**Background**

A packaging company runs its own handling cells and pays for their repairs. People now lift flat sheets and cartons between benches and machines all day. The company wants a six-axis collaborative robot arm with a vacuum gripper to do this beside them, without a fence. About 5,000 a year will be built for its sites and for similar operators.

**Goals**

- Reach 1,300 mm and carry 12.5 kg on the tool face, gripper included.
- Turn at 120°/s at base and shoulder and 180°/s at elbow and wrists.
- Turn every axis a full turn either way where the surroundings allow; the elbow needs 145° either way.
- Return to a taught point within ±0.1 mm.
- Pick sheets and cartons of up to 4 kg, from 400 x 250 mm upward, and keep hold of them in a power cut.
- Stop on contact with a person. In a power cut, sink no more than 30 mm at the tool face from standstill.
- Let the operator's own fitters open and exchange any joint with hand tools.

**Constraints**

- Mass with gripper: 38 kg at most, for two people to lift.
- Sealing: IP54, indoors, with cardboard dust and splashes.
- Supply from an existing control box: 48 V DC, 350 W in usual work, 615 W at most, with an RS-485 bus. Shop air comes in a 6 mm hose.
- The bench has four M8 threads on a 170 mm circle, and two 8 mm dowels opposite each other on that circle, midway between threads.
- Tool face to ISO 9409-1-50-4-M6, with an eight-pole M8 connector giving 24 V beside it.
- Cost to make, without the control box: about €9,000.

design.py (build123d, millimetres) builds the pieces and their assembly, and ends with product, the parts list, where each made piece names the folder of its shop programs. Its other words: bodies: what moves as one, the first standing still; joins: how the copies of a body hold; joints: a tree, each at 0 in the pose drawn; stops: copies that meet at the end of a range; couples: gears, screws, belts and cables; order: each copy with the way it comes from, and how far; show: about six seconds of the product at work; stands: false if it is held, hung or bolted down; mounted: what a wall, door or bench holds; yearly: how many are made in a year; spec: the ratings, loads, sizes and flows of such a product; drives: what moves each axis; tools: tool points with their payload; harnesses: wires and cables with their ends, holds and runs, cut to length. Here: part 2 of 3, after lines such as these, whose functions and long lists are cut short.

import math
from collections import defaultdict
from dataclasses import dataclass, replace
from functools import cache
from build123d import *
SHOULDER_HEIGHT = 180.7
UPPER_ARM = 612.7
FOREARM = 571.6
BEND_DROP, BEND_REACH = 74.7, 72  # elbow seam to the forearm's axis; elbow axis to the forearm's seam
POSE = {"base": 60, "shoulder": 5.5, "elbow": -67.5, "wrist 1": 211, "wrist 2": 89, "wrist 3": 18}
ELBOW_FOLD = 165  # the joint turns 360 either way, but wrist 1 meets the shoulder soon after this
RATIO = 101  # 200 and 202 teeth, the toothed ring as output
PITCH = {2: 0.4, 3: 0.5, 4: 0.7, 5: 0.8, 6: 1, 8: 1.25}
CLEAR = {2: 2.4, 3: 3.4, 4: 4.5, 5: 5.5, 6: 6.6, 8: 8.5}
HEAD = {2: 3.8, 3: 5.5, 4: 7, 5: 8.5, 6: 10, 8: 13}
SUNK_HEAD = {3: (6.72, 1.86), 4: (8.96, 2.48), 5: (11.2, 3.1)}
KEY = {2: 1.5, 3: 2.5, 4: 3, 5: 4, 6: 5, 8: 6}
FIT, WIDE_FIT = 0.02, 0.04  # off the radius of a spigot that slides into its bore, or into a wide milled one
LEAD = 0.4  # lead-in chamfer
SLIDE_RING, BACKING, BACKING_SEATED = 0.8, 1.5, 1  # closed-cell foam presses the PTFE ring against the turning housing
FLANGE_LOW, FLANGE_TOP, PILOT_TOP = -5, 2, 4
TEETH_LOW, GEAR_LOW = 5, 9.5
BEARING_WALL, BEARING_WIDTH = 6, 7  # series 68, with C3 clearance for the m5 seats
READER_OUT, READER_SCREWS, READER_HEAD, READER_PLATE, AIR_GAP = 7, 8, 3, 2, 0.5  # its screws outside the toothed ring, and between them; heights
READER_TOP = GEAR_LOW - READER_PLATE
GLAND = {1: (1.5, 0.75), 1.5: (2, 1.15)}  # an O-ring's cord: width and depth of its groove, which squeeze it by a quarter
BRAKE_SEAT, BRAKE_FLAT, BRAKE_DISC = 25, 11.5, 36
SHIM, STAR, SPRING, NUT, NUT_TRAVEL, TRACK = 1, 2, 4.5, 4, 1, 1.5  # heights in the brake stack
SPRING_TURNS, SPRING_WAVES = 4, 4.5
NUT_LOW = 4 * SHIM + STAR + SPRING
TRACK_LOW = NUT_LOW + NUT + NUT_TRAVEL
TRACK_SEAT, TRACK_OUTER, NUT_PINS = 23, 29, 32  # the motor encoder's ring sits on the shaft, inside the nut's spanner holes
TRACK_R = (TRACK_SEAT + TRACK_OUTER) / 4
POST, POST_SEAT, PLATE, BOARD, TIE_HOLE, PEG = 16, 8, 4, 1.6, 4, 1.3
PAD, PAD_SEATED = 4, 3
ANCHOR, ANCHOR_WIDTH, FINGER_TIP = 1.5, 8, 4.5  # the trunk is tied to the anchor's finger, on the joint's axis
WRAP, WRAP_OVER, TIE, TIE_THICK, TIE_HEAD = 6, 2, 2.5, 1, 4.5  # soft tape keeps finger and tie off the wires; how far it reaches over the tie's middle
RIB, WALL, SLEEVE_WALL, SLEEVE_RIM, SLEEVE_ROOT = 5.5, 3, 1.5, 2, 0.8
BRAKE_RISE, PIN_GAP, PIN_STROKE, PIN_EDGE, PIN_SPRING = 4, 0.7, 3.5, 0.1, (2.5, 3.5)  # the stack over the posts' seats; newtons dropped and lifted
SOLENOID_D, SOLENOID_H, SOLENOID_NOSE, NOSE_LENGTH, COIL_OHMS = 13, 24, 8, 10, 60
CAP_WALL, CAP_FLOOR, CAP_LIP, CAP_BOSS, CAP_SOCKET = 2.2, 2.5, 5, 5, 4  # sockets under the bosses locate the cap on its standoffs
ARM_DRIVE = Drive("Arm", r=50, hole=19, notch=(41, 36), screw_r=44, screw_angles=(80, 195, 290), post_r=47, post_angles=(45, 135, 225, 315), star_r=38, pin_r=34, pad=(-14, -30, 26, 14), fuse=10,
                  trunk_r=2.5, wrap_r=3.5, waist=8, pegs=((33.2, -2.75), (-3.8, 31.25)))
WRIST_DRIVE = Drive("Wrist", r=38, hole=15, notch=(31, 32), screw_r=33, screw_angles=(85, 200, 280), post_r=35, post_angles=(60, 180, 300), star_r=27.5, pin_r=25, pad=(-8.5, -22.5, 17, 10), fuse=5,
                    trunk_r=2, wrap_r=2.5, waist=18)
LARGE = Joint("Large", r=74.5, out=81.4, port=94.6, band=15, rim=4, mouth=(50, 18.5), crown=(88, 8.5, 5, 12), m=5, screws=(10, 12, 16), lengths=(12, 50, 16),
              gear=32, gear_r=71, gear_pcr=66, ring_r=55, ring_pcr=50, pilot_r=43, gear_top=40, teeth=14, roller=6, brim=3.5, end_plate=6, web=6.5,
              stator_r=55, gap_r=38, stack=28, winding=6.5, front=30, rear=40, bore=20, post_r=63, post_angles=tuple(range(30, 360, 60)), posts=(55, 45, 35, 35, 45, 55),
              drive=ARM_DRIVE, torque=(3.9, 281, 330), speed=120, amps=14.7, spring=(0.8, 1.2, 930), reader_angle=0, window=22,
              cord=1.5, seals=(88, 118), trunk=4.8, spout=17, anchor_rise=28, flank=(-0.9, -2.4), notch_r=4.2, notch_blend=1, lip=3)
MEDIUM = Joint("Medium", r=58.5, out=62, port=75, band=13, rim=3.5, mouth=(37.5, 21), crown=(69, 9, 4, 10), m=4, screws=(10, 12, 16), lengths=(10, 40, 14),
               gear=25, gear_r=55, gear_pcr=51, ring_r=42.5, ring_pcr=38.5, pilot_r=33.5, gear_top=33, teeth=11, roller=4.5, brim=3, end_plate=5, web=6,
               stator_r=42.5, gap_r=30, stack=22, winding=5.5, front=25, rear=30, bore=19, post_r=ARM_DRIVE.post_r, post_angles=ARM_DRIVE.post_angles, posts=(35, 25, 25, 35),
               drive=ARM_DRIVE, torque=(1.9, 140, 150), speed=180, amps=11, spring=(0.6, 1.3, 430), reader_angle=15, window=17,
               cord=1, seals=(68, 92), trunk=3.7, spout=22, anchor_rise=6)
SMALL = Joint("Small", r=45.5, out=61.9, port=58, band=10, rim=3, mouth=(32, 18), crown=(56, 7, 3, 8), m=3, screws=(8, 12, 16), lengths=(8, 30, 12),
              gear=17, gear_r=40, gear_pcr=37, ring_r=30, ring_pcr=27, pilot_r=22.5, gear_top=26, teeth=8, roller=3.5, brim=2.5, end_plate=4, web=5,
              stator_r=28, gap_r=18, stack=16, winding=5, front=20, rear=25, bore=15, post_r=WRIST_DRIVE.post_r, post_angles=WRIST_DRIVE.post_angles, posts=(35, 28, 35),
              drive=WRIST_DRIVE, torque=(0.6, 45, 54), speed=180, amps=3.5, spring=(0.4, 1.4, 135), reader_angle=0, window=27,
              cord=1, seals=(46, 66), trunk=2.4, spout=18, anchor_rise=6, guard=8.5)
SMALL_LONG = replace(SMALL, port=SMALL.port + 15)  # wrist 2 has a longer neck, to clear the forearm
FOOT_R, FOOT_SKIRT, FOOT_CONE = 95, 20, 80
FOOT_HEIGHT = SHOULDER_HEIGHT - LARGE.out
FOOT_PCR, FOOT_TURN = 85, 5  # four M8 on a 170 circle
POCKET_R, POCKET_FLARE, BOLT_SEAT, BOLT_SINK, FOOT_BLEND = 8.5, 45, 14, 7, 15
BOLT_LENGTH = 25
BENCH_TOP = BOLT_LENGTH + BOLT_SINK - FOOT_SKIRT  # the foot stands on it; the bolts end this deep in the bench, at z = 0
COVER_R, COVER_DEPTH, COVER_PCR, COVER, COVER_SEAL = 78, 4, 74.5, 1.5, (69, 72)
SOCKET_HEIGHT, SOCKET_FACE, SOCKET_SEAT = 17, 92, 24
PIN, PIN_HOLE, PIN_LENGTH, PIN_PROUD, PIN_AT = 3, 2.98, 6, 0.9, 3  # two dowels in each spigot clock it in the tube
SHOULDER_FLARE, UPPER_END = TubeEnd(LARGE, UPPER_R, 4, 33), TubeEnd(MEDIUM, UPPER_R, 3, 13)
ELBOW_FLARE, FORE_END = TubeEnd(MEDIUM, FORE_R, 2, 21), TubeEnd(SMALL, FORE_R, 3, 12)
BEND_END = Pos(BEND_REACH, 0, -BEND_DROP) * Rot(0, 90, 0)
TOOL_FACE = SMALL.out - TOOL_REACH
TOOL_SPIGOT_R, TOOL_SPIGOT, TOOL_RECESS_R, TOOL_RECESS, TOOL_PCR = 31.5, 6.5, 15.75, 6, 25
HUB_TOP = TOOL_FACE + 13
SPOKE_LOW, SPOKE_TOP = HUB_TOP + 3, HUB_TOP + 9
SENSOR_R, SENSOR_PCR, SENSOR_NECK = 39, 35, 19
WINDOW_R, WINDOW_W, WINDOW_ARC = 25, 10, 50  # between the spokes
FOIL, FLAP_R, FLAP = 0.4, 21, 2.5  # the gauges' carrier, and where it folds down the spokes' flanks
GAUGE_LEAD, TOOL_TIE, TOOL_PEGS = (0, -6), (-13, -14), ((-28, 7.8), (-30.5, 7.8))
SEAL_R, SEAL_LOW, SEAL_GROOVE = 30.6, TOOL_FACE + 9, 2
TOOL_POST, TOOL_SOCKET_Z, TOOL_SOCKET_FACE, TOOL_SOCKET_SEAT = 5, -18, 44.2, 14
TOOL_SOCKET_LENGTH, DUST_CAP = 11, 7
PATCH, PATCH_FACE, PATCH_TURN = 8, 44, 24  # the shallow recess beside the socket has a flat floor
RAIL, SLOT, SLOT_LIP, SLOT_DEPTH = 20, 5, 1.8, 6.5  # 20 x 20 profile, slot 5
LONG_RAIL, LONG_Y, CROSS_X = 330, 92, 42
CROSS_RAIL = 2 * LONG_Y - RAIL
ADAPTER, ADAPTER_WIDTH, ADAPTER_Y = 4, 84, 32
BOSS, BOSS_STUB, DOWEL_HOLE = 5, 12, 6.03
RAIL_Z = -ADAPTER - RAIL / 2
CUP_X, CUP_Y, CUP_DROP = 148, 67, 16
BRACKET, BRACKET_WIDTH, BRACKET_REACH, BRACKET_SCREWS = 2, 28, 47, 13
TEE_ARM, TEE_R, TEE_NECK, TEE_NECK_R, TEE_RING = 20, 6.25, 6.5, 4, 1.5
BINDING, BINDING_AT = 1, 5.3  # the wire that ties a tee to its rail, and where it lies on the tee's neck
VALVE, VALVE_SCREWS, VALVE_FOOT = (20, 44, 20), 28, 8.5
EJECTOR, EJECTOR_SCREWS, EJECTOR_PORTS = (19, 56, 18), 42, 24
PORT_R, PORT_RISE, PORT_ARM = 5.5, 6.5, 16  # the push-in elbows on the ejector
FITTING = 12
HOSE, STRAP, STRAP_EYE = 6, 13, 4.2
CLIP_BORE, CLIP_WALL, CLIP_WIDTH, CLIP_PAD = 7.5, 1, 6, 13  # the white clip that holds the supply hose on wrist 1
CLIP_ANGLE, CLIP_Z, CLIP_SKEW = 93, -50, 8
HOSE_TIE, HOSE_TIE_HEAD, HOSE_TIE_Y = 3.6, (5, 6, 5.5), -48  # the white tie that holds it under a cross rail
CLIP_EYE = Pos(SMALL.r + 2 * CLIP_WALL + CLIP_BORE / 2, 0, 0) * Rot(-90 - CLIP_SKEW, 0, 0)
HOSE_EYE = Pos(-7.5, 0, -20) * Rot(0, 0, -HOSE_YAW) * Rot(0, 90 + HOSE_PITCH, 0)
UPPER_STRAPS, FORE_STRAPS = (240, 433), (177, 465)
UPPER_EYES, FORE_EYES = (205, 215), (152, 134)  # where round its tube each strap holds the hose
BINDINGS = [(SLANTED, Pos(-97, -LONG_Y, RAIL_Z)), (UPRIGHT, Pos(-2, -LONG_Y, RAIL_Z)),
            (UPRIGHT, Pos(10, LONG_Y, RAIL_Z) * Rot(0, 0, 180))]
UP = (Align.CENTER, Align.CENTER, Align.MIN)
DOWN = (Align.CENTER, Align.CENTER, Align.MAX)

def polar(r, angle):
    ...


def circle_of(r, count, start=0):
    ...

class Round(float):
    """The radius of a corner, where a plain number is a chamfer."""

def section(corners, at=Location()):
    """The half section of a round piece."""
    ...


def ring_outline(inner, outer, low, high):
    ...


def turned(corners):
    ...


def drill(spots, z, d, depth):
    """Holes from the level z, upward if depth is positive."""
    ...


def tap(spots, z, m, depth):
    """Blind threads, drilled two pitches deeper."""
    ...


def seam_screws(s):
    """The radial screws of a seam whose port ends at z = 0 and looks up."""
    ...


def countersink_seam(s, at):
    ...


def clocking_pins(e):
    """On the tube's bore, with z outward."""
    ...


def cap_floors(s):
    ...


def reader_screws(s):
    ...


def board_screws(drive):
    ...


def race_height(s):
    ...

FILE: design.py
# ======== Tool flange
def tool_body_outline():
    s, low, hole = SMALL, TOOL_FACE + TOOL_SPIGOT, TOOL_SPIGOT_R + 0.3
    return [(s.port_r, 0, LEAD), (s.seat_r, 0), (s.seat_r, -s.band), (s.r - 0.5, -s.band, LEAD), (s.r - 0.5, low, 1.5), (hole, low, LEAD), (hole, SPOKE_LOW, 0.8),
            (SENSOR_R, SPOKE_LOW), (SENSOR_R, -s.spigot), (s.port_r, -s.spigot)]


@cache
def make_tool_body():
    with BuildPart() as body:
        revolve(section(tool_body_outline()), Axis.Z)
        countersink_seam(SMALL, Location())
        tap(circle_of(SENSOR_PCR, 8, 22.5), SPOKE_LOW, 3, -6)
        with Locations(Pos(0, TOOL_SOCKET_FACE, TOOL_SOCKET_Z) * Rot(-90, 0, 0)):
            Cylinder(TOOL_SOCKET_SEAT / 2, 2, align=UP, mode=Mode.SUBTRACT)  # flat, for the socket's own seal
            Cylinder(4, 8, align=DOWN, mode=Mode.SUBTRACT)  # M8 x 1
        with Locations(Rot(0, 0, PATCH_TURN) * Pos(0, PATCH_FACE, TOOL_SOCKET_Z)):
            Box(SMALL.r, 2, PATCH, align=(Align.CENTER, Align.MIN, Align.CENTER), mode=Mode.SUBTRACT)
    return body.part


def sensor_flange_outline(grooved=True):
    hub, rim = TOOL_SPIGOT_R - 0.01, SENSOR_R - WIDE_FIT
    grooves = [(SENSOR_NECK, SPOKE_LOW), (SENSOR_NECK, HUB_TOP), (hub, HUB_TOP), (hub, SEAL_LOW + SEAL_GROOVE), (SEAL_R, SEAL_LOW + SEAL_GROOVE), (SEAL_R, SEAL_LOW), (hub, SEAL_LOW)]
    return [(0, SPOKE_TOP), (rim, SPOKE_TOP, LEAD), (rim, SPOKE_LOW, 0.6), *(grooves if grooved else [(hub, SPOKE_LOW)]), (hub, TOOL_FACE, 0.6),
            (TOOL_RECESS_R, TOOL_FACE, LEAD), (TOOL_RECESS_R, TOOL_FACE + TOOL_RECESS), (0, TOOL_FACE + TOOL_RECESS)]


def sensor_windows(inset=0):
    with BuildSketch() as windows:
        for angle in range(45, 360, 90):
            SlotArc(Edge.make_circle(WINDOW_R, start_angle=angle - WINDOW_ARC / 2, end_angle=angle + WINDOW_ARC / 2), WINDOW_W - 2 * inset)
    return windows.sketch


@cache
def make_sensor_flange():
    with BuildPart() as flange:
        revolve(section(sensor_flange_outline()), Axis.Z)
        extrude(Pos(0, 0, SPOKE_LOW) * sensor_windows(), SPOKE_TOP - SPOKE_LOW, mode=Mode.SUBTRACT)
        tap(circle_of(TOOL_PCR, 4, 45), TOOL_FACE, 6, 8)
        drill([(0, TOOL_PCR)], TOOL_FACE, 6, 6)
        drill([(0, TOOL_PCR)], TOOL_FACE, 5.8, 7)
        drill(circle_of(SENSOR_PCR, 8, 22.5), SPOKE_LOW, CLEAR[3], SPOKE_TOP - SPOKE_LOW)
        drill(circle_of(SENSOR_PCR, 4, 45), SPOKE_LOW, 3, SPOKE_TOP - SPOKE_LOW)
    return flange.part


@cache
def make_sensor_seal():
    with BuildPart() as seal:
        Torus(SEAL_R + 0.65, 0.75)
    return seal.part


@cache
def make_strain_gauges():
    """On one carrier, each spoke has a half bridge on top (Fz, Mx, My) and one across its flanks (Fx, Fy, Mz)."""
    with BuildSketch() as straps:
        with PolarLocations(FLAP_R, 4):
            Rectangle(FLAP, 14)
        add(sensor_windows(FOIL), mode=Mode.SUBTRACT)
    with BuildPart() as foil:
        with BuildSketch():
            Circle(10)
            for angle in (0, 90):
                Rectangle(2 * WINDOW_R + 8, 5, rotation=angle)
            add(straps.sketch)
        extrude(amount=FOIL)
        extrude(straps.sketch & sensor_windows(), SPOKE_LOW + 1 - SPOKE_TOP)
    return foil.part


@cache
def make_tool_board():
    with BuildPart() as board:
        Cylinder(SENSOR_R - 0.4, BOARD, align=UP)
        drill(circle_of(SENSOR_PCR, 4, 45), 0, 3.2, BOARD)
        drill([(TOOL_TIE[0], TOOL_TIE[1] + side * 3) for side in (-1, 1)], 0, 3, BOARD)  # for the trunk's tie
        drill(TOOL_PEGS, 0, 1.7, BOARD)
        with BuildSketch():
            with Locations(GAUGE_LEAD):
                RectangleRounded(15, 6, 1.5)  # passes the gauges' plug
        extrude(amount=BOARD, mode=Mode.SUBTRACT)
    return board.part


@cache
def make_socket(thread, shank, outer, length, pins):
    with BuildPart() as socket:
        revolve(section([(0, length - 5), (outer / 2 - 1, length - 5), (outer / 2 - 1, length), (outer / 2, length, 0.4), (outer / 2, 0), (thread / 2, 0), (thread / 2, -shank, 0.5), (0, -shank)]), Axis.Z)
        with BuildSketch():
            RegularPolygon(outer / 2 + 2, 6)
        extrude(amount=2.5)
        with Locations(*[(x, y, length - 5) for x, y in circle_of(outer / 4, pins)]):
            Cylinder(outer / 20, 4, align=UP)
    return socket.part


@cache
def make_dust_cap():
    return turned([(0, 11), (5.5, 11, Round(4)), (5.5, 0), (4, 0), (4, DUST_CAP), (0, DUST_CAP)])


# ======== Gripper
def rail_section():
    half = RAIL / 2
    side = [(half, SLOT / 2), (half - SLOT_LIP, SLOT / 2), (half - SLOT_LIP, 5.5), (half - 3.4, 5.5), (half - SLOT_DEPTH, 2.4)]
    with BuildSketch() as profile:
        RectangleRounded(RAIL, RAIL, BRACKET)
        Circle(2.1, mode=Mode.SUBTRACT)
        with PolarLocations(0, 4):
            Polygon(*side, *[(x, -y) for x, y in side[::-1]], align=None, mode=Mode.SUBTRACT)
    return profile.sketch


@cache
def make_rail(length):
    with BuildPart() as rail:
        extrude(rail_section(), length / 2, both=True)
    return rail.part


@cache
def make_adapter():
    with BuildPart() as plate:  # to ISO 9409-1-50-4-M6
        with BuildSketch():
            RectangleRounded(2 * CROSS_X + RAIL, ADAPTER_WIDTH, 5)
        extrude(amount=ADAPTER)
        drill(circle_of(TOOL_PCR, 4, 45), 0, CLEAR[6], ADAPTER)
        drill([(x, y) for x in (-CROSS_X, CROSS_X) for y in (-ADAPTER_Y, ADAPTER_Y)], 0, CLEAR[5], ADAPTER)
        drill([(0, TOOL_PCR)], 0, DOWEL_HOLE, ADAPTER)
        drill([(0, 0)], 0, BOSS_STUB, ADAPTER)
        drill(circle_of(VALVE_SCREWS / 2, 2, 90), 0, 3, ADAPTER)
    return plate.part


def centring_boss_outline():
    spigot, stub = TOOL_RECESS_R - 0.01, BOSS_STUB / 2 + 0.025  # 31.5 h7 of ISO 9409-1-50-4-M6; the stub is pressed into the adapter
    return [(0, BOSS), (spigot, BOSS, 0.8), (spigot, 0), (stub, 0), (stub, 0.3 - ADAPTER, LEAD), (0, 0.3 - ADAPTER)]


@cache
def make_centring_boss():
    return turned(centring_boss_outline())


@cache
def make_cup_bracket():
    """Its origin is the rail's lower outer edge."""
    with BuildPart() as bracket:
        with BuildSketch(Plane.YZ) as side:
            Polygon((-BRACKET_REACH, -BRACKET), (BRACKET, -BRACKET), (BRACKET, RAIL), (0, RAIL), (0, 0), (-BRACKET_REACH, 0), align=None)
            fillet(side.vertices().sort_by_distance((BRACKET, -BRACKET, 0))[0], 2 * BRACKET)
            fillet(side.vertices().sort_by_distance((0, 0, 0))[0], BRACKET)
        extrude(amount=BRACKET_WIDTH / 2, both=True)
        drill([(0, CUP_Y - LONG_Y - RAIL / 2)], 0, 10, -BRACKET)
        with Locations(*[Pos(x * BRACKET_SCREWS / 2, 0, RAIL / 2) * Rot(-90, 0, 0) for x in (-1, 1)]):
            Cylinder(CLEAR[5] / 2, BRACKET, align=UP, mode=Mode.SUBTRACT)
    return bracket.part


@cache
def make_corner_bracket():
    with BuildPart() as corner:
        with BuildSketch():
            Polygon((0, 0), (22, 0), (22, 4), (4, 22), (0, 22), align=None)
        extrude(amount=9, both=True)
        with Locations((4, 4, 0)):
            Box(20, 20, 13, align=(Align.MIN, Align.MIN, Align.CENTER), mode=Mode.SUBTRACT)
        with Locations(Pos(14, 0, 0) * Rot(-90, 0, 0), Pos(0, 14, 0) * Rot(0, 90, 0)):
            Cylinder(CLEAR[5] / 2, 4, align=UP, mode=Mode.SUBTRACT)
    return corner.part


@cache
def make_slot_nut():
    side = [(2.4, 0.8), (2.4, 0), (4, 0), (4, -2.4), (2.7, -3.7)]
    with BuildPart() as nut:
        with BuildSketch(Plane.YZ):
            Polygon(*side[::-1], *[(-y, z) for y, z in side], align=None)
        extrude(amount=5.75, both=True)
        Hole(2.5)
    return nut.part


@cache
def make_suction_cup():
    return turned([(4, 0), (11, 0), (13.5, -2), (13.5, -6), (11, -8.5), (20, -14), (20, -15), (18.5, -15), (8.5, -9), (11.5, -5.5), (11, -3), (4, -3)])


@cache
def make_cup_stem():
    with BuildPart() as stem:  # G1/8 above the bracket
        revolve(section([(2, 9), (4.865, 9, 0.5), (4.865, 0), (5.5, 0), (5.5, -CUP_DROP), (4, -CUP_DROP), (4, -CUP_DROP - 3), (5, -CUP_DROP - 3), (4, -CUP_DROP - 5), (2, -CUP_DROP - 5)]), Axis.Z)
        with BuildSketch(Plane.XY, Plane.XY.offset(4 - CUP_DROP)):
            RegularPolygon(7, 6, major_radius=False)
        extrude(amount=-4)
        Hole(2)
    return stem.part


@cache
def make_cup_fitting():
    with BuildPart() as fitting:
        with BuildSketch():
            RegularPolygon(7, 6, major_radius=False)
        extrude(amount=9)
        Cylinder(6, FITTING, align=UP)
        drill([(0, 0)], 0, 9.73, 8.5)  # G1/8
        Hole(2)
    return fitting.part


@cache
def make_tee():
    """Three barrels on slim necks, each with its release ring."""
    ring, barrel = TEE_ARM - TEE_RING, TEE_ARM - 2 * TEE_RING
    arm = turned([(0, TEE_ARM), (TEE_R - 1, TEE_ARM, LEAD), (TEE_R - 1, ring), (TEE_NECK_R, ring), (TEE_NECK_R, barrel), (TEE_R, barrel, LEAD), (TEE_R, TEE_NECK, 1.5), (0, TEE_NECK)])
    ways = Rot(0, 90, 0), Rot(0, -90, 0), Rot(-90, 0, 0)
    with BuildPart() as tee:
        with Locations(*ways):
            add(arm)
        for radius, length, mode in ((TEE_NECK_R, TEE_NECK, Mode.ADD), (2, TEE_ARM, Mode.SUBTRACT)):
            Cylinder(radius, 2 * length, rotation=(0, 90, 0), mode=mode)
            Cylinder(radius - 0.1, length, rotation=(-90, 0, 0), align=UP, mode=mode)
    return tee.part


@cache
def make_binding(b):
    stretch, eye_r = 1 / math.cos(math.radians(b.slant)), TEE_NECK_R + BINDING / 2
    wide, high = RAIL + BINDING, (RAIL + BINDING) * stretch
    foot, eye = Vector(0, 0, high / 2), Vector(0, b.inward, b.over)
    with BuildPart() as wire:
        with BuildLine(Plane.YZ):
            FilletPolyline(*[(y * wide / 2, z * high / 2) for y, z in ((1, 1), (-1, 1), (-1, -1), (1, -1))], radius=BRACKET + BINDING / 2, close=True)
        with BuildSketch():
            with Locations((0, wide / 2)):
                Circle(BINDING / 2)
        sweep()
        with Locations(Plane(foot, z_dir=eye - foot).offset(0.1)):
            Cylinder(0.8 * BINDING, (eye - foot).length - eye_r - 0.1, align=UP)
        with Locations(Pos(eye) * Rot(0, 90, 0)):
            Torus(eye_r, BINDING / 2)
    return wire.part


@cache
def make_valve():
    with BuildPart() as valve:
        Box(*VALVE, align=DOWN)
        fillet(valve.edges().filter_by(Axis.Y), 2)
        with Locations(Pos(0, 0, -VALVE[2] / 2) * Rot(90, 0, 0)):
            Cylinder(5.5, VALVE[1] + 8)
        drill(circle_of(VALVE_SCREWS / 2, 2, 90), 0, CLEAR[3], -VALVE[2])
        drill(circle_of(VALVE_SCREWS / 2, 2, 90), -VALVE_FOOT, 6.5, -VALVE[2])
    return valve.part


@cache
def make_ejector():
    deep, long, high = EJECTOR
    with BuildPart() as ejector:
        Box(deep, long, high, align=(Align.MIN, Align.CENTER, Align.CENTER))
        with Locations(Pos(deep, 0, 0) * Rot(0, 90, 0)):
            Cylinder(8, 22, align=UP)  # silencer
            drill(circle_of(EJECTOR_SCREWS / 2, 2, 90), 0, CLEAR[5], -deep)
        fillet(ejector.edges().sort_by(Axis.X)[-1], 4)
        for side in (-1, 1):
            with Locations((deep / 2, side * EJECTOR_PORTS / 2, high / 2)):
                Cylinder(PORT_R - 1, PORT_RISE, align=UP)
                with Locations(Pos(0, -side * PORT_R, PORT_RISE) * Rot(-90 * side, 0, 0)):
                    Cylinder(PORT_R, PORT_R + PORT_ARM, align=UP)
    return ejector.part


@cache
def make_hose_clip():
    """Its pad lies on the wrist's barrel, whose axis is z."""
    with BuildPart() as clip:
        with Locations(CLIP_EYE * Pos(-CLIP_BORE / 2 - CLIP_WALL / 2, 0, 0)):
            Box(2 * CLIP_BORE, CLIP_PAD, CLIP_PAD, align=(Align.MAX, Align.CENTER, Align.CENTER))
        fillet(clip.edges().filter_by(Axis.X), 2)
        Cylinder(SMALL.r, 2 * CLIP_PAD, rotation=(0, 0, 180), mode=Mode.SUBTRACT)
        with Locations(CLIP_EYE):
            Cylinder(CLIP_BORE / 2 + CLIP_WALL, CLIP_WIDTH)
            Hole(CLIP_BORE / 2)
    return clip.part


@cache
def make_hose_tie():
    """A double-loop tie: one loop round the rail, which runs along y, and one under its head round the hose."""
    with BuildPart() as tie:
        with BuildSketch(Plane.XZ):
            RectangleRounded(RAIL + 2 * CLIP_WALL, RAIL + 2 * CLIP_WALL, BRACKET + CLIP_WALL)
            RectangleRounded(RAIL, RAIL, BRACKET, mode=Mode.SUBTRACT)
        extrude(amount=HOSE_TIE / 2, both=True)
        with Locations((HOSE_EYE.position.X, 0, -RAIL / 2)):
            Box(*HOSE_TIE_HEAD, align=DOWN)
        with Locations(HOSE_EYE):
            Cylinder(CLIP_BORE / 2 + 2 * CLIP_WALL, HOSE_TIE)
            Cylinder(CLIP_BORE / 2, 3 * HOSE_TIE, mode=Mode.SUBTRACT)
    return tie.part


def make_strap(radius):
    eye = radius + STRAP_EYE
    with BuildPart() as strap:
        with BuildSketch():
            for grow, mode in ((1, Mode.ADD), (0, Mode.SUBTRACT)):
                Circle(radius + grow, mode=mode)
                with Locations((eye - 3, 0)):
                    SlotCenterToCenter(6, 2 * (STRAP_EYE + grow), mode=mode)
        extrude(amount=STRAP / 2, both=True)
    return strap.part


# ======== Fasteners
def key_socket(z, across, depth):
    with BuildSketch(Plane.XY.offset(z)) as hexagon:
        RegularPolygon(across / 2, 6, major_radius=False)
    extrude(hexagon.sketch, -depth, mode=Mode.SUBTRACT)


@cache
def make_cap_screw(m, length):
    with BuildPart() as screw:
        Cylinder(HEAD[m] / 2, m, align=UP)
        Cylinder(m / 2, length, align=DOWN)
        key_socket(m, KEY[m], 0.55 * m)
    return screw.part


@cache
def make_sunk_screw(m, length):
    head, height = SUNK_HEAD[m]
    with BuildPart() as screw:
        revolve(section([(0, 0), (head / 2, 0), (m / 2, -height), (m / 2, -length), (0, -length)]), Axis.Z)
        key_socket(0, (m + 1) / 2, 0.4 * m)
    return screw.part


@cache
def make_button_screw(m, length):
    with BuildPart() as screw:
        Cylinder(0.95 * m, 0.55 * m, align=UP)
        fillet(screw.edges().sort_by(Axis.Z)[-1], 0.48 * m)
        Cylinder(m / 2, length, align=DOWN)
        key_socket(0.55 * m, (m + 1) / 2, 0.35 * m)
    return screw.part


@cache
def make_standoff(length, stud):
    with BuildPart() as standoff:
        with BuildSketch():
            RegularPolygon(2.75, 6, major_radius=False)
        extrude(amount=length)
        Cylinder(1.5, stud, align=DOWN)
        drill([(0, 0)], length, 3, -min(7, length - 0.8))
    return standoff.part


@cache
def make_board_spacer():
    return turned(ring_outline(1.6, 3, 0, PAD_SEATED))


@cache
def make_dowel(d, length):
    return turned([(0, length), (d / 2, length, d / 10), (d / 2, 0, d / 10), (0, 0)])


# ======== The list of pieces
SIZES, DRIVES = (LARGE, MEDIUM, SMALL), (ARM_DRIVE, WRIST_DRIVE)
ALLOY, CASTING, GREY, BLUE, BLACK = "aluminium 6061-T6", "aluminium A380", "#8b8884 paint", "#a3c8ea plastic", "black anodised"
SHEET = "galvanised steel DX51D"


def made(name, material, finish, **more):
    return {name: {"folder": name.lower().replace(" ", "_"), "material": material, "finish": finish, **more}}


def bought(name, sold_as, material, finish, grams, **more):
    return {name: {"bought": sold_as, "material": material, "finish": finish, "grams": grams, **more}}


def thread(male, d, spot, start, end, pitch=None):
    return {"male": male, "d": d, "pitch": pitch or PITCH[d], "from": [*spot, start], "to": [*spot, end]}


def joint_pieces(s, gear_grams, motor_grams):
    n, gear = s.name, f"strain wave reducer, hat type, high torque series, size {s.gear}, {RATIO} to 1, with crossed roller bearing"
    motor = f"frameless torque motor {2 * s.stator_r:g} x {s.stack}, 48 V, {s.torque[0]} N m, {s.amps} A, {round(s.speed * RATIO / 6)} rpm"
    strip, squeeze, newtons = s.spring
    spring = f"crest-to-crest wave spring 25.6 x {BRAKE_DISC} x {strip}, {SPRING_TURNS} turns of {SPRING_WAVES} waves, free height {SPRING + squeeze:g}, {newtons} N at {SPRING}"
    return {
        **made(f"{n} housing", CASTING, GREY), **made(f"{n} cap", "PC-ABS", BLUE), **made(f"{n} cap gasket", "foam", "#3c4044 rubber"),
        **made(f"{n} seam band", "rubber NBR", "black rubber"), **made(f"{n} slide ring", "PTFE", "light grey plastic"), **made(f"{n} backing ring", "foam", "black rubber"),
        **made(f"{n} output flange", ALLOY, "aluminium"), **made(f"{n} end plate", ALLOY, "aluminium"), **made(f"{n} heat plate", "aluminium 5052-H32", "aluminium"),
        **made(f"{n} motor shaft", "alloy steel 42CrMo4", "steel", threads=[thread(True, BRAKE_SEAT, (0, 0), s.brake_low + TRACK_LOW, s.brake_low + NUT_LOW - 1.5, 1)]),
        **made(f"{n} wire sleeve", "acetal (POM)", "white plastic"), **made(f"{n} reader plate", SHEET, "zinc steel"),
        **bought(f"{n} gear outer ring", gear, "bearing steel", "grey steel", gear_grams[0]),
        **bought(f"{n} gear toothed ring", gear, "bearing steel", "bright steel", gear_grams[1],
                 threads=[thread(False, s.m, p, FLANGE_TOP, FLANGE_TOP + 2 * s.m + 1) for p in circle_of(s.ring_pcr, s.screws[2])]),
        **bought(f"{n} flexspline", gear, "alloy steel", "blackened steel", gear_grams[2]), **bought(f"{n} wave generator", gear, "bearing steel", "bright steel", gear_grams[3]),
        **bought(f"{n} crossed rollers", gear, "bearing steel", "chrome", gear_grams[4]), **bought(f"{n} gear seal", gear, "rubber NBR", "black rubber", gear_grams[5]),
        **bought(f"{n} stator", motor, "laminated silicon steel", "steel", motor_grams[0]), **bought(f"{n} windings", motor, "copper, potted", "copper", motor_grams[1]),
        **bought(f"{n} rotor", motor, "steel ring with neodymium magnets", "nickel", motor_grams[2]),
        **bought(f"{n} wave spring", spring, "spring steel", "steel", round(15 * strip), flexible=True),
        **bought(f"{n} output encoder ring", f"absolute magnetic encoder ring, axial, bore {2 * s.ring_r:g}, 20 bit", "stainless steel with ferrite track", "dark grey", round(s.ring_r / 2.5)),
        **{f"{n} {seat} O-ring": {"bought": f"ORING {bore}x{s.cord}", "material": "rubber NBR"} for seat, bore in zip(("flange", "brim"), s.seals)},
        **bought(f"{n} trunk wrap", f"self-fusing silicone tape, {WRAP} wide", "silicone", "black rubber", 0.2),
    }


STANDOFFS = {"Tool board standoff": (TOOL_POST, 6), "Plate standoff": (POST, 6), "Anchor standoff": (SMALL.anchor_rise, 10), "Long anchor standoff": (LARGE.anchor_rise, 10),
             **{f"Cap standoff {n}": (n, 10) for s in SIZES for n in s.posts}}
BEARINGS = {20: (8, 10), 25: (10, 12), 30: (12, 14), 40: (15, 18)}  # bore: grams of the inner and the outer ring
CAP_SCREWS = [(2, 3), (3, 10), (3, 12), (3, 30), (4, 14), (4, 40), (5, 16), (5, 25), (5, 50), (6, 10), (8, BOLT_LENGTH)]
SUNK_SCREWS = [(s.m, s.lengths[0]) for s in SIZES]
BUTTON_SCREWS = [(3, 5), (3, 6), (3, 8), (5, 8), (5, 10)]
SOLENOID = (f"tubular brake solenoid {SOLENOID_D} x {SOLENOID_H}, conical pole, 48 V, 2 W holding, {COIL_OHMS} ohm, stroke {PIN_STROKE}, "
            f"pulls in for 0.1 s with 5.4 N cold and 3.9 N hot, with return spring of {PIN_SPRING[0]} to {PIN_SPRING[1]} N")

PIECES = {
    **made("Foot", ALLOY, "aluminium"), **made("Foot cover", "aluminium 5052-H32", "aluminium"), **made("Cover gasket", "foam", "black rubber"),
    **made("Elbow bend", "aluminium A356", GREY), **made("Long wrist housing", CASTING, GREY),
    **{k: v for n in ("Upper tube", "Shoulder flare", "Upper tube end", "Forearm tube", "Elbow flare", "Forearm tube end", "Tool body") for k, v in made(n, ALLOY, "aluminium").items()},
    **joint_pieces(LARGE, (1400, 1080, 190, 330, 45, 2), (690, 490, 400)), **joint_pieces(MEDIUM, (660, 510, 95, 160, 20, 1.5), (335, 200, 235)),
    **joint_pieces(SMALL, (260, 195, 45, 55, 9, 1), (105, 75, 40)),
    **{k: v for d in DRIVES for k, v in {**made(f"{d.name} brake star", "steel C45", "blackened steel"), **made(f"{d.name} drive board", "FR4", "green"), **made(f"{d.name} wire anchor", SHEET, "zinc steel"),
                                         **bought(f"{d.name} thermal pad", f"ultra-soft thermal gap pad {d.pad[2]} x {d.pad[3]} x {PAD}", "silicone", "pink rubber", 2),
                                         **bought(f"{d.name} trunk tie", f"cable tie {TIE} x 100, nylon, heat-stabilised, 80 N", "PA6", "black plastic", 0.2, flexible=True)}.items()},
    **made("Brake spacer", "stainless steel 430", "stainless steel"), **made("Friction ring", "phosphor bronze", "bronze"),
    **made("Brake nut", "free-cutting steel 11SMnPb30", "steel", threads=[thread(False, BRAKE_SEAT, (0, 0), 0, NUT, 1)]),
    **bought("Brake solenoid", SOLENOID, "steel and copper", "zinc steel", 20, threads=[thread(True, SOLENOID_NOSE, (0, 0), 0, -NOSE_LENGTH, 0.75)]),
    **bought("Brake pin", SOLENOID, "hardened steel", "steel", 3),
    **bought("Motor encoder ring", f"magnetic encoder ring, axial, {TRACK_OUTER} x {TRACK_SEAT}, 32 pole pairs", "stainless steel with ferrite track", "dark grey", 2),
    **bought("Motor encoder reader", "magnetic encoder reader module, 3.3 V, SPI", "epoxy", "black plastic", 0.2),
    **bought("Output encoder reader", "absolute magnetic encoder readhead with lead and plug, coated, 3.3 V, SSI", "FR4", "green", 0.5),
    **{k: v for bore, grams in BEARINGS.items() for ring, g in zip(("inner", "outer"), grams)
       for k, v in bought(f"Bearing {bore} {ring} ring", f"thin section bearing {bore} x {bore + 2 * BEARING_WALL} x {BEARING_WIDTH}, radial, sealed, clearance C3", "bearing steel", "ground steel", g).items()},
    **{k: v for n, (length, stud) in STANDOFFS.items()
       for k, v in bought(n, f"male-female hexagon standoff M3 x {length} + {stud}, 5.5 across flats", "brass", "nickel", round(0.2 * length + 0.3, 1),
                          threads=[thread(True, 3, (0, 0), 0, -stud), thread(False, 3, (0, 0), length, max(length - 7, 0.8))]).items()},
    **bought("Board spacer", "spacer sleeve 6 x 3.2 x 3", "aluminium", "aluminium", 0.2),
    **made("Sensor flange", "aluminium 7075-T6", "aluminium"), **made("Tool board", "FR4", "green"),
    **bought("Strain gauges", "strain gauge foil with lead and plug, eight half bridges of 1 kilohm", "polyimide", "orange plastic", 0.5),
    **bought("Base socket", "circular connector M17, 4 poles and earth, panel, 63 V, 20 A, with potted leads, four to each supply pole", "brass", "nickel", 35, threads=[thread(True, 16, (0, 0), 0, -14, 1.5)]),
    **bought("Tool socket", "circular connector M8, 8 poles, panel, 30 V, 1.5 A, with leads", "brass", "nickel", 5,
             threads=[thread(True, 8, (0, 0), 0, -6, 1), thread(True, 8, (0, 0), TOOL_SOCKET_LENGTH, 3, 1)]),
    **bought("Dust cap", "screw-on dust cap for an M8 connector", "brass", "nickel", 4, threads=[thread(False, 8, (0, 0), 0, DUST_CAP, 1)]),
    **made("Centring boss", ALLOY, "aluminium"),
    **made("Long rail", "aluminium 6063-T6", BLACK), **made("Cross rail", "aluminium 6063-T6", BLACK), **made("Gripper adapter", ALLOY, BLACK), **made("Cup bracket", "steel DC01", "blackened steel"),
    **bought("Corner bracket", "corner bracket for 20 x 20 profile", "aluminium", BLACK, 9),
    **bought("Slot nut", "T-slot nut for profile, slot 5, M5, steel", "mild steel", "zinc steel", 2.2, threads=[thread(False, 5, (0, 0), 0.8, -3.7)]),
    **bought("Suction cup", "bellows suction cup 40 mm, 42 N", "silicone", "#2f7de0 rubber", 6),
    **bought("Cup stem", "suction cup stem, G1/8 male, bore 4", "brass", "nickel", 20, threads=[thread(True, 9.73, (0, 0), 0, 9, 0.907)]),
    **bought("Cup fitting", "compression nut G1/8 with olive, 6 mm tube", "brass", "nickel", 9, threads=[thread(False, 9.73, (0, 0), 0, 8.5, 0.907)]),
    **bought("Tee", "push-in union tee, 6 mm tube", "PBT", "black plastic", 9),
    **{k: v for n in ("Upright binding", "Slanted binding") for k, v in bought(n, f"soft binding wire {BINDING} x 150, galvanised", "mild steel", "zinc steel", 0.9, flexible=True).items()},
    **bought("Air valve", "pneumatic solenoid valve 3/2, normally open, 6 mm push-in, 24 V DC 2 W", "PBT", "black plastic", 55),
    **bought("Vacuum ejector", "vacuum ejector with silencer, nozzle 1.0, 6 mm push-in, 85% vacuum", "acetal", "black plastic", 40),
    **bought("Hose clip", "nylon cable clip 7.5 on an adhesive foam pad 13 x 13", "PA6", "white plastic", 0.6),
    **bought("Hose tie", "double-loop cable tie 3.6 x 200", "PA6", "white plastic", 0.8),
    **bought("Upper strap", "hook and loop strap 13 x 400", "fabric", "black fabric", 4), **bought("Forearm strap", "hook and loop strap 13 x 330", "fabric", "black fabric", 3),

    "Sensor seal": {"bought": "ORING 61x1.5"}, "Tool dowel": {"bought": "ISO2338 6x10"}, "Tube dowel": {"bought": f"ISO2338 {PIN}x{PIN_LENGTH}"},
    **{f"Screw M{m}x{n}": {"bought": f"ISO4762 M{m}x{n}", "finish": "zinc steel"} for m, n in CAP_SCREWS},
    **{f"Seam screw M{m}": {"bought": f"ISO10642 M{m}x{n}"} for m, n in SUNK_SCREWS},
    **{f"Button screw M{m}x{n}": {"bought": f"ISO7380 M{m}x{n}", "finish": "stainless steel"} for m, n in BUTTON_SCREWS},
}

# ======== Where each copy stands, what it moves with, what joins it and when it goes in
LINKS = ["foot", "base link", "upper arm", "forearm", "wrist link 1", "wrist link 2", "tool"]
PLACES, BODIES = defaultdict(list), defaultdict(list, {link: [] for link in LINKS})
JOINS, HINGES, INNER_JOINTS, COUPLES, MOTORS, SOLENOIDS, ORDER, MODULES = [], [], [], [], [], [], [], []
HERE = Location()


def point(frame, x=0, y=0, z=0):
    return [round(v, 3) for v in (frame * Pos(x, y, z)).position]


def way(frame, x=0, y=0, z=1):
    return [round(v, 7) for v in (frame * Pos(x, y, z)).position - frame.position]


def put(piece, at, body):
    PLACES[piece].append(at)
    BODIES[body].append(f"{piece}-{len(PLACES[piece])}")
    return BODIES[body][-1]


def step(names, frame, side=1, travel=60):
    """Those copies come in along the frame's z, from that side."""
    return {"put": [names] if isinstance(names, str) else names, "from": way(frame, z=side), "travel": travel}


def group(name, first, *steps):
    return {"group": name, "steps": [{"put": [first]}, *steps]}


def build_joint(name, s, frame, mate, body, out_body, housing_name=None, limits=(-360, 360), sealed=False):
    """A whole servo joint. Its housing stands at frame, and its output flange in the port at mate. sealed: another joint turns on its own port."""
    n, d, seam, rotor_body, flip = s.name, s.drive, frame * Pos(0, 0, -s.out), f"{name} rotor", Rot(180, 0, 0)
    fixed = lambda piece, x=0, y=0, z=0, turn=HERE: put(piece, seam * Pos(x, y, z) * turn, body)
    output = lambda piece, x=0, y=0, z=0, turn=HERE: put(piece, mate * Pos(x, y, z) * turn, out_body)
    spinning = lambda piece, z=0: put(piece, seam * Pos(0, 0, z), rotor_body)
    below, above = lambda names: step(names, seam, -1, 140), lambda names: step(names, seam, 1, 110)

    housing = put(housing_name or f"{n} housing", frame, body)
    stator, windings = fixed(f"{n} stator", z=s.stack_low), fixed(f"{n} windings", z=s.stack_low)
    shaft, rotor = spinning(f"{n} motor shaft"), spinning(f"{n} rotor", s.stack_low)
    end_plate, rear_z, front_z = fixed(f"{n} end plate"), s.rear_top - BEARING_WIDTH, PILOT_TOP - BEARING_WIDTH
    rear = [spinning(f"Bearing {s.rear} inner ring", rear_z), fixed(f"Bearing {s.rear} outer ring", z=rear_z)]
    front = [spinning(f"Bearing {s.front} inner ring", front_z), output(f"Bearing {s.front} outer ring", z=front_z)]
    cam, flexspline = spinning(f"{n} wave generator"), fixed(f"{n} flexspline")
    gear = [fixed(f"{n} gear outer ring"), output(f"{n} gear toothed ring"), fixed(f"{n} crossed rollers"), fixed(f"{n} gear seal")]
    sunk = GLAND[s.cord][1] / 2
    flange_seal, brim_seals = output(f"{n} flange O-ring", z=FLANGE_TOP - sunk), [fixed(f"{n} brim O-ring", z=z) for z in (s.brim_top + sunk, s.gear_top - sunk)]
    gear_screws = [fixed(f"Screw M{s.m}x{s.lengths[1]}", x, y, READER_TOP if k < 2 else GEAR_LOW, flip) for k, (x, y) in enumerate(s.gear_screws)]
    reader_at = seam * Rot(0, 0, s.reader_angle) * Pos(0, 0, READER_TOP)
    reader_plate, reader = put(f"{n} reader plate", reader_at, body), put("Output encoder reader", reader_at * Pos(s.ring_r + READER_OUT, 0, 0), body)
    small_screws = [put("Screw M2x3", reader_at * Pos(x, y, -BOARD) * flip, body) for x, y in reader_screws(s)]
    flange, track, sleeve = output(f"{n} output flange"), output(f"{n} output encoder ring"), output(f"{n} wire sleeve")
    flange_screws = [output(f"Screw M{s.m}x{s.lengths[2]}", x, y, FLANGE_LOW, flip) for x, y in circle_of(s.ring_pcr, s.screws[2])]
    sleeve_screws = [output("Button screw M3x6", x, y, FLANGE_LOW - SLEEVE_RIM, flip) for x, y in circle_of(s.sleeve_pcr, 2)]

    brake, z = [], s.brake_low
    for piece, height in (("Brake spacer", SHIM), ("Friction ring", SHIM), (f"{d.name} brake star", STAR), ("Friction ring", SHIM), ("Brake spacer", SHIM),
                          (f"{n} wave spring", SPRING), ("Brake nut", NUT + NUT_TRAVEL), ("Motor encoder ring", TRACK)):
        brake.append(put(piece, seam * Pos(0, 0, z), f"{name} brake star" if "star" in piece else rotor_body))
        z += height
    posts = [fixed("Plate standoff", x, y, s.sleeve_top) for x, y, _ in s.cap_posts]
    plate, pin_at = fixed(f"{n} heat plate", z=s.plate_top - PLATE), seam * Pos(*polar(d.pin_r, d.pin_angle), s.plate_top)
    cap_posts = [fixed(f"Cap standoff {length}", x, y, s.plate_top) for x, y, length in s.cap_posts]
    solenoid = [put("Brake solenoid", pin_at, body), put("Brake pin", pin_at, f"{name} brake pin")]
    pad, spacers = fixed(f"{d.name} thermal pad", *d.pad[:2], s.plate_top), [fixed("Board spacer", x, y, s.plate_top) for x, y in board_screws(d)]
    board, chip = fixed(f"{d.name} drive board", z=s.board_top - BOARD), fixed("Motor encoder reader", -TRACK_R, 0, s.board_top - BOARD)
    (plain, *under_anchor), anchor_low = board_screws(d), s.board_top + s.anchor_rise
    screws = [fixed("Button screw M3x8", *plain, s.board_top), *[fixed("Long anchor standoff" if s is LARGE else "Anchor standoff", x, y, s.board_top) for x, y in under_anchor]]
    anchor = fixed(f"{d.name} wire anchor", z=anchor_low, turn=Rot(0, 0, d.anchor_angle))
    anchor_screws = [fixed("Button screw M3x6", x, y, anchor_low + ANCHOR) for x, y in under_anchor]
    wrap, tie = [fixed(piece, z=s.tie_level, turn=Rot(0, 0, d.anchor_angle)) for piece in (f"{n} trunk wrap", f"{d.name} trunk tie")]

    JOINS.extend([[stator, housing, "glue"], [rotor, shaft, "glue"], [cam, shaft, "press"], [rear[0], shaft, "press"], [front[0], shaft, "press"], [rear[1], end_plate, "glue"],
                  [front[1], flange, "glue"], [track, gear[1], "glue"], [brake[-1], shaft, "glue"], [pad, plate, "glue"], [chip, board, "solder"], [tie, anchor, "tie"], [tie, wrap, "tie"]])
    # The cartridge is built with its output end up. Flexspline and rings are laid on the end plate; then the cam goes in at the open, toothed end while they are turned.
    # The end plate enters the housing's bore and guides the cartridge before the magnets reach the stator.
    ORDER.extend([group(f"{name} end plate", end_plate, below(rear), below(brim_seals[0])), group(f"{name} flange", flange, above(flange_seal)),
                  {"group": f"{name} rings", "steps": [{"put": gear}, above(brim_seals[1])]},
                  group(f"{name} cartridge", shaft, above(rotor), *map(below, (f"@{name} end plate", flexspline, f"@{name} rings", cam, front))),
                  group(f"{name} reader", reader_plate, below(reader), below(small_screws)), group(f"{name} board", board, below(chip)),
                  group(name, housing, *map(below, ([stator, windings], f"@{name} cartridge", gear_screws[2:], f"@{name} reader", gear_screws[:2], track, f"@{name} flange", flange_screws, sleeve, sleeve_screws)),
                        *map(above, (*brake, posts, plate, cap_posts, solenoid, pad, spacers, f"@{name} board", screws, anchor, anchor_screws)),
                        *(seam_seal(s, frame * s.port_end, housing, body) if sealed else []))])

    on, moves = sorted((body, out_body), key=LINKS.index)
    HINGES.append({"name": name, "type": "hinge", "on": on, "moves": moves, "at": point(seam, z=race_height(s)), "axis": way(seam), "range": list(limits)})
    INNER_JOINTS.append({"name": rotor_body, "type": "hinge", "on": body, "moves": rotor_body, "at": point(seam, z=rear_z), "axis": way(seam)})
    INNER_JOINTS.append({"name": f"{name} brake", "type": "slide", "on": body, "moves": f"{name} brake pin", "at": point(pin_at), "axis": way(seam, z=-1), "range": [0, PIN_STROKE]})
    INNER_JOINTS.append({"name": f"{name} brake slip", "type": "hinge", "on": rotor_body, "moves": f"{name} brake star", "at": point(seam, z=s.brake_low + 2 * SHIM), "axis": way(seam), "holds_by": brake[1:3]})
    COUPLES.append({"follows": rotor_body, "drive": name, "ratio": RATIO if on == body else -RATIO, "between": [cam, gear[1] if on == body else flexspline], "unit": True})
    MOTORS.append({"joint": name, "by": [stator, rotor], "rated": s.torque[1], "peak": s.torque[2], "speed": s.speed, "brake": True})
    SOLENOIDS.append({"joint": f"{name} brake", "by": solenoid, "rated": PIN_SPRING[0], "peak": PIN_SPRING[1], "speed": 1300})  # the coil only lifts the pin, and the unit's own spring drops it
    MODULES.append({"name": name, "size": s, "frame": frame, "seam": seam, "body": body, "housing": housing, "board": board, "plate": plate, "wrap": wrap, "tie": tie,
                    "windings": windings, "solenoid": solenoid[0], "reader": reader, "last": screws[0]})


def close_seam(s, port, body):
    """Radial screws through a port's rim, and the rubber band over them."""
    for screw in seam_screws(s):
        ORDER.append(step(put(f"Seam screw M{s.m}", port * screw, body), port * screw, travel=15))
    ORDER.append({"put": [put(f"{s.name} seam band", port, body)], "in_place": "threaded"})  # slipped on before the seam is shut, then stretched into its seat


def seam_seal(s, port, owner, body):
    """The foam ring sticks to the port's end, and the slide ring lies on it."""
    backing = put(f"{s.name} backing ring", port, body)
    JOINS.append([backing, owner, "glue"])
    return [step(backing, port, travel=30), step(put(f"{s.name} slide ring", port * Pos(0, 0, BACKING_SEATED), body), port, travel=30)]


def build_tube(name, ends, body):
    """ends: the name, sizes and port of each."""
    tube, steps = put(name, ends[0][2] * Pos(0, 0, ends[0][1].length), body), []
    for piece, e, port in ends:
        spigot, seats = put(piece, port, body), [port * at for at in clocking_pins(e)]
        pins = [put("Tube dowel", at * Pos(0, 0, PIN_PROUD - PIN_LENGTH), body) for at in seats]
        JOINS.extend([[spigot, tube, "glue"], *[[pin, spigot, "press"] for pin in pins]])
        ORDER.append(group(piece.lower(), spigot, *[step(pin, at, travel=20) for pin, at in zip(pins, seats)]))
        steps.append(step(f"@{piece.lower()}", port, -1))
    ORDER.extend([group(name.lower(), tube, *steps), step(f"@{name.lower()}", ends[0][2])])


def next_wrist(frame, s, angle):
    return frame * Rot(0, 0, angle) * Pos(0, 0, -SMALL.out) * s.port_end.inverse()


FOOT = Pos(0, 0, BENCH_TOP) * Rot(0, 0, FOOT_TURN)
BASE = Pos(0, 0, BENCH_TOP + SHOULDER_HEIGHT) * Rot(0, 0, POSE["base"])
SHOULDER = BASE * LARGE.port_end * Pos(0, 0, LARGE.out) * Rot(0, 0, 180 + POSE["shoulder"])
ELBOW = SHOULDER * Pos(UPPER_ARM, 0, 0) * Rot(0, 0, 180)
BEND = ELBOW * Pos(0, 0, -MEDIUM.out) * Rot(0, 0, 180 + POSE["elbow"])
WRIST_1 = BEND * Pos(FOREARM, 0, -BEND_DROP) * Rot(0, 180, 0)
WRIST_2 = next_wrist(WRIST_1, SMALL_LONG, POSE["wrist 1"])
WRIST_3 = next_wrist(WRIST_2, SMALL, POSE["wrist 2"])
TOOL = WRIST_3 * Pos(0, 0, -SMALL.out) * Rot(0, 0, POSE["wrist 3"])
GRIP = TOOL * Pos(0, 0, TOOL_FACE)
FOOT_PORT, BASE_PORT, SHOULDER_PORT, ELBOW_PORT, BEND_PORT = FOOT * Pos(0, 0, FOOT_HEIGHT), BASE * LARGE.port_end, SHOULDER * LARGE.port_end, ELBOW * MEDIUM.port_end, BEND * BEND_END
WRIST_PORTS = WRIST_1 * SMALL.port_end, WRIST_2 * SMALL_LONG.port_end, WRIST_3 * SMALL.port_end
BASE_SOCKET, TOOL_SOCKET = FOOT * Pos(0, SOCKET_FACE, SOCKET_HEIGHT) * Rot(-90, 0, 0), TOOL * Pos(0, TOOL_SOCKET_FACE, TOOL_SOCKET_Z) * Rot(-90, 0, 0)


def build_tool_flange():
    on_ring = lambda piece, count, start, z: [put(piece, TOOL * Pos(x, y, SPOKE_TOP + z), "tool") for x, y in circle_of(SENSOR_PCR, count, start)]
    body, sensor, gauges = put("Tool body", TOOL, "tool"), put("Sensor flange", TOOL, "tool"), put("Strain gauges", TOOL * Pos(0, 0, SPOKE_TOP), "tool")
    seal = put("Sensor seal", TOOL * Pos(0, 0, SEAL_LOW + SEAL_GROOVE / 2), "tool")
    JOINS.append([gauges, sensor, "glue"])
    ORDER.append(group("sensor", sensor, step(gauges, TOOL), step(seal, TOOL, -1, 20)))
    ORDER.append(group("tool flange", body, step("@sensor", TOOL), step(on_ring("Screw M3x10", 8, 22.5, 0), TOOL), step(on_ring("Tool board standoff", 4, 45, 0), TOOL),
                       step(put("Tool board", TOOL * Pos(0, 0, SPOKE_TOP + TOOL_POST), "tool"), TOOL), step(on_ring("Button screw M3x5", 4, 45, TOOL_POST + BOARD), TOOL),
                       step(put("Tool socket", TOOL_SOCKET, "tool"), TOOL_SOCKET), step(put("Dust cap", TOOL_SOCKET * Pos(0, 0, TOOL_SOCKET_LENGTH - DUST_CAP), "tool"), TOOL_SOCKET),
                       *seam_seal(SMALL, TOOL, body, "tool")))


def build_arm():
    build_joint("base", LARGE, BASE, FOOT_PORT, "base link", "foot", sealed=True)
    build_joint("shoulder", LARGE, SHOULDER, BASE_PORT, "upper arm", "base link")
    build_joint("elbow", MEDIUM, ELBOW, BEND, "upper arm", "forearm", limits=(-ELBOW_FOLD - POSE["elbow"], ELBOW_FOLD - POSE["elbow"]))
    build_joint("wrist 1", SMALL, WRIST_1, WRIST_PORTS[1], "forearm", "wrist link 1")
    build_joint("wrist 2", SMALL_LONG, WRIST_2, WRIST_PORTS[2], "wrist link 1", "wrist link 2", "Long wrist housing", sealed=True)
    build_joint("wrist 3", SMALL, WRIST_3, TOOL, "wrist link 2", "tool", sealed=True)
    build_tool_flange()

    foot = put("Foot", FOOT, "foot")
    ORDER.extend([{"put": [foot]}, step(put("Base socket", BASE_SOCKET, "foot"), BASE_SOCKET), *seam_seal(LARGE, FOOT_PORT, foot, "foot")])
    for name, port, body in (("base", FOOT_PORT, "foot"), ("shoulder", BASE_PORT, "base link")):
        ORDER.append(step(f"@{name}", port))
        close_seam(LARGE, port, body)
    build_tube("Upper tube", [("Shoulder flare", SHOULDER_FLARE, SHOULDER_PORT), ("Upper tube end", UPPER_END, ELBOW_PORT)], "upper arm")
    close_seam(LARGE, SHOULDER_PORT, "upper arm")
    ORDER.append(step("@elbow", ELBOW_PORT, -1))
    close_seam(MEDIUM, ELBOW_PORT, "upper arm")
    bend = put("Elbow bend", BEND, "forearm")
    ORDER.extend([group("elbow bend", bend, *seam_seal(MEDIUM, BEND, bend, "forearm")), step("@elbow bend", BEND, -1)])
    close_seam(MEDIUM, BEND, "forearm")
    build_tube("Forearm tube", [("Elbow flare", ELBOW_FLARE, BEND_PORT), ("Forearm tube end", FORE_END, WRIST_PORTS[0])], "forearm")
    close_seam(MEDIUM, BEND_PORT, "forearm")
    for name, port, body in zip(("wrist 1", "wrist 2", "wrist 3", "tool flange"), (*WRIST_PORTS, TOOL), LINKS[3:]):
        ORDER.append(step(f"@{name}", port, -1))
        close_seam(SMALL, port, body)

    cover_z = COVER_DEPTH - COVER
    cover, gasket = put("Foot cover", FOOT * Pos(0, 0, cover_z), "foot"), put("Cover gasket", FOOT * Pos(0, 0, COVER_DEPTH), "foot")
    JOINS.append([gasket, cover, "glue"])
    ORDER.extend([group("foot cover", cover, step(gasket, FOOT)), step("@foot cover", FOOT, -1)])
    ORDER.append(step([put("Button screw M3x8", FOOT * Pos(x, y, cover_z) * Rot(180, 0, 0), "foot") for x, y in circle_of(COVER_PCR, 4, 22.5)], FOOT, -1))
    for x, y in circle_of(FOOT_PCR, 4, 45):  # into the pocket from the side, then down
        ORDER.append({"put": [put("Screw M8x25", FOOT * Pos(x, y, FOOT_SKIRT - BOLT_SINK), "foot")], "path": [way(FOOT, z=35), way(FOOT, x, y, 0)]})
    for joint in MODULES:
        s, frame, body = joint["size"], joint["frame"], joint["body"]
        ORDER.extend([{"put": [joint["wrap"]], "in_place": "wound"}, {"put": [joint["tie"]], "in_place": "tied"}])
        cap, gasket = put(f"{s.name} cap", frame, body), put(f"{s.name} cap gasket", frame * s.cap_seat.location, body)
        JOINS.append([gasket, cap, "glue"])
        ORDER.extend([group(f"{joint['name']} cap", cap, step(gasket, frame, -1)), step(f"@{joint['name']} cap", frame)])
        ORDER.append(step([put("Button screw M3x8", frame * Pos(x, y, z + CAP_FLOOR), body) for x, y, z in cap_floors(s)], frame))


def build_gripper():
    nuts = defaultdict(list)

    def fasten(piece, face, grip, rail):
        """A screw through grip into a slot nut; face lies on the rail, with x along its slot and z out of it."""
        nuts[rail].append((put("Slot nut", GRIP * face * Pos(0, 0, -SLOT_LIP), "tool"), face.position))
        return step(put(piece, GRIP * face * Pos(0, 0, grip), "tool"), GRIP * face, travel=grip + 30)

    along_x, along_y, low, edge = Rot(0, 90, 0), Rot(-90, 0, 0), RAIL_Z - RAIL / 2, LONG_Y + RAIL / 2
    cross = {side: put("Cross rail", GRIP * Pos(side * CROSS_X, 0, RAIL_Z) * along_y, "tool") for side in (-1, 1)}
    long = {side: put("Long rail", GRIP * Pos(0, side * LONG_Y, RAIL_Z) * along_x, "tool") for side in (-1, 1)}
    side_of = lambda x, y, out: Plane((x, y, RAIL_Z), x_dir=(out[1], out[0], 0), z_dir=(*out, 0)).location
    adapter = put("Gripper adapter", GRIP * Pos(0, 0, -ADAPTER), "tool")
    boss = put("Centring boss", GRIP, "tool")
    JOINS.append([boss, adapter, "press"])
    steps = [step(boss, GRIP), *[step(f"@{rail}", GRIP, -1) for rail in cross.values()]]
    steps += [fasten("Button screw M5x10", Pos(sx * CROSS_X, y, -ADAPTER) * Rot(0, 0, 90), ADAPTER, cross[sx]) for sx in cross for y in (-ADAPTER_Y, ADAPTER_Y)]
    for sy in long:
        steps.append(step(f"@{long[sy]}", GRIP * along_y, sy))
        for sx in cross:
            x, y = sx * (CROSS_X + RAIL / 2), sy * CROSS_RAIL / 2
            steps.append(step(put("Corner bracket", GRIP * Plane((x, y, RAIL_Z), x_dir=(sx, 0, 0), z_dir=(0, 0, -sx * sy)).location, "tool"), GRIP, -1))
            steps.append(fasten("Button screw M5x10", side_of(x + 14 * sx, y, (0, -sy)), 4, long[sy]))
            steps.append(fasten("Button screw M5x10", side_of(x, y - 14 * sy, (sx, 0)), 4, cross[sx]))
    for sy in long:
        for sx in cross:
            under = GRIP * Pos(sx * CUP_X, sy * CUP_Y, low - BRACKET)
            steps.append(step(put("Cup bracket", GRIP * Pos(sx * CUP_X, sy * edge, low) * Rot(0, 0, 90 - 90 * sy), "tool"), GRIP, -1))
            steps += [fasten("Button screw M5x8", side_of(sx * CUP_X + k * BRACKET_SCREWS / 2, sy * edge, (0, sy)), BRACKET, long[sy]) for k in (-1, 1)]
            stem, cup = put("Cup stem", under, "tool"), put("Suction cup", under * Pos(0, 0, -CUP_DROP), "tool")
            steps += [step(stem, GRIP, -1), step(put("Cup fitting", under * Pos(0, 0, BRACKET), "tool"), GRIP), step(cup, GRIP, -1)]
            JOINS.append([cup, stem, "snap"])
    for b, at in BINDINGS:
        tee, wire = put("Tee", GRIP * at * b.tee, "tool"), put("Slanted binding" if b.slant else "Upright binding", GRIP * at * b.lean, "tool")
        JOINS.extend([[wire, long[1 if at.position.Y > 0 else -1], "tie"], [wire, tee, "tie"]])
        steps += [step(tee, GRIP), {"put": [wire], "in_place": "tied"}]
    steps.append(step(put("Vacuum ejector", GRIP * Pos(CROSS_X + RAIL / 2, 0, RAIL_Z), "tool"), GRIP, -1))
    steps += [fasten("Screw M5x25", side_of(CROSS_X + RAIL / 2, k * EJECTOR_SCREWS / 2, (1, 0)), EJECTOR[0], cross[1]) for k in (-1, 1)]

    for rails, along, key in ((cross, along_y, lambda nut: nut[1].Y), (long, along_x, lambda nut: nut[1].X)):
        ORDER.extend(group(rail, rail, *[step(nut, GRIP * along, travel=LONG_RAIL) for nut, _ in sorted(nuts[rail], key=key)]) for rail in rails.values())
    dowel = put("Tool dowel", GRIP * Pos(0, TOOL_PCR, -ADAPTER), "tool")
    JOINS.append([dowel, "Sensor flange-1", "press"])
    upward = lambda piece, spots, z: step([put(piece, GRIP * Pos(x, y, z) * Rot(180, 0, 0), "tool") for x, y in spots], GRIP, -1)
    ORDER.extend([group("gripper", adapter, *steps), step(dowel, GRIP, -1), step("@gripper", GRIP, -1), upward("Screw M6x10", circle_of(TOOL_PCR, 4, 45), -ADAPTER),
                  step(put("Air valve", GRIP * Pos(0, 0, -ADAPTER), "tool"), GRIP, -1), upward("Screw M3x12", circle_of(VALVE_SCREWS / 2, 2, 90), -ADAPTER - VALVE_FOOT)])


# The straps have their z along the tube and their x toward the hose.
STRAPS = [*[SHOULDER * Pos(x, 0, 0) * Rot(0, 90, 0) * Rot(0, 0, eye) for x, eye in zip(UPPER_STRAPS, UPPER_EYES)],
          *[BEND * Pos(x, 0, -BEND_DROP) * Rot(0, 90, 0) * Rot(0, 0, eye) for x, eye in zip(FORE_STRAPS, FORE_EYES)]]


def build_straps():
    for k, at in enumerate(STRAPS):
        piece, tube, body = ("Upper strap", "Upper tube-1", "upper arm") if k < len(UPPER_STRAPS) else ("Forearm strap", "Forearm tube-1", "forearm")
        strap = put(piece, at, body)
        JOINS.append([strap, tube, "tie"])
        ORDER.append({"put": [strap], "in_place": "wound"})  # wrapped round and shut by its hooks
    seat = WRIST_1 * Pos(0, 0, CLIP_Z) * Rot(0, 0, CLIP_ANGLE)
    clip, tie = put("Hose clip", seat, "forearm"), put("Hose tie", GRIP * Pos(-CROSS_X, HOSE_TIE_Y, RAIL_Z), "tool")
    JOINS.extend([[clip, "Small housing-1", "glue"], [tie, "Cross rail-1", "tie"]])
    ORDER.extend([step(clip, seat * Rot(0, 90, 0)), {"put": [tie], "in_place": "tied"}])


build_arm()
build_gripper()
build_straps()

# ======== Wiring
# 48 V, 350 W usual and 615 W at most, and a twisted RS-485 pair come from the control box to the base socket, and pass from board to board through the hollow shafts.
# The box plans each move within those 615 W (12.8 A), so a joint has its full torque or its full speed, but not both at once.
# It holds the main fuse and the braking resistor, and earths the foot through the socket's shell. Wherever the trunk gets thinner, a board has a further fuse.
# On the pendant's stop button it slows the arm and then cuts the 48 V: the drives go dead and the brake pins drop. Either processor of a drive board can do the same for its joint.
# Each drive board makes 12 V for its gate drivers and 3.3 V for its processors and encoders. Its bridge feeds the motor at J5 and two transistors the brake solenoid at J6;
# the output encoder comes in at J7, and the motor encoder is soldered under the board. Of the arm board's two outlets to the shaft, the elbow uses the fused one.
# The brake has a fuse of its own, under what its plug and leads bear. Its coil has the full 0.8 A for a tenth of a second to lift the pin, and is then pulsed down to hold it.
# The tool board makes 24 V for the tool socket at J5, and reads the strain gauges at J6. Its two outputs stay off until its processor drives them.
# The gripper's valve has 24 V, 2 W, from an output of the control box, by two wires beside the air hose. It is powered to let go, so the cups hold on when the power fails.
BOX_FUSE, BRAKE_FUSE, BRAKE_HOLD, TOOL_AMPS = 16, 0.75, 0.17, 1
# The trunk twists on the axis, from its tie to the sleeve's spout: a whole turn in 166 mm at base and shoulder and in 124 mm at the wrists, and the elbow's fold in 133 mm.
# Its wires are thin enough for that and lie loose, so the heaviest supply is shared among four wires and contacts a pole.
TRUNK_WIRE = {BOX_FUSE: (4, "AWG20"), ARM_DRIVE.fuse: (1, "AWG16"), WRIST_DRIVE.fuse: (1, "AWG22")}
LENGTHS = {  # free lengths of each harness, in the order of its runs
    "Large motor": [70], "Medium motor": [70], "Small motor": [77], "Arm brake": [40], "Wrist brake": [36], "Large encoder": [100, 65], "Medium encoder": [80, 70], "Small encoder": [70, 60],
    "Foot trunk": [66, 72, 307], "Base trunk": [60, 47, 66, 72, 283], "Upper arm trunk": [60, 47, 60, 47, 578], "Forearm trunk": [47, 50, 60, 45, 708],
    "Wrist 1 trunk": [37, 42, 60, 45, 232], "Wrist 2 trunk": [37, 42, 60, 45, 228], "Wrist 3 trunk": [37, 42, 23, 26, 220], "Tool socket": [35], "Gauges": [40],
    "Air supply": [815, 194, 60, 945, 287, 112, 800, 120, 82], "Gripper hoses": [122, 90, 52, 214, 60, 164, 168, 212],
}
HARNESSES = []


def end(on, by, frame, at, out, **more):
    return {"on": on, "by": by, "at": point(frame, *at), "out": way(frame, *out), **more}


def lead(name, kind, after, source, socket, points, wires, glue=None):
    """The leads that a unit comes with, to their plug on a board. glue: the way to a dab that holds them, and that dab."""
    first = [LENGTHS[kind][0], *glue[0], "dab"] if glue else []
    HARNESSES.append({"name": name, "after": after, "ends": {"unit": source, "plug": socket}, "holds": {"dab": glue[1]} if glue else {}, "runs": [["unit", *first, LENGTHS[kind][-1], *points, "plug"]],
                      "wires": [[net, f"unit.{pin}", f"plug.{pin}", wire, amps] for pin, (net, wire, amps) in enumerate(wires, 1)]})
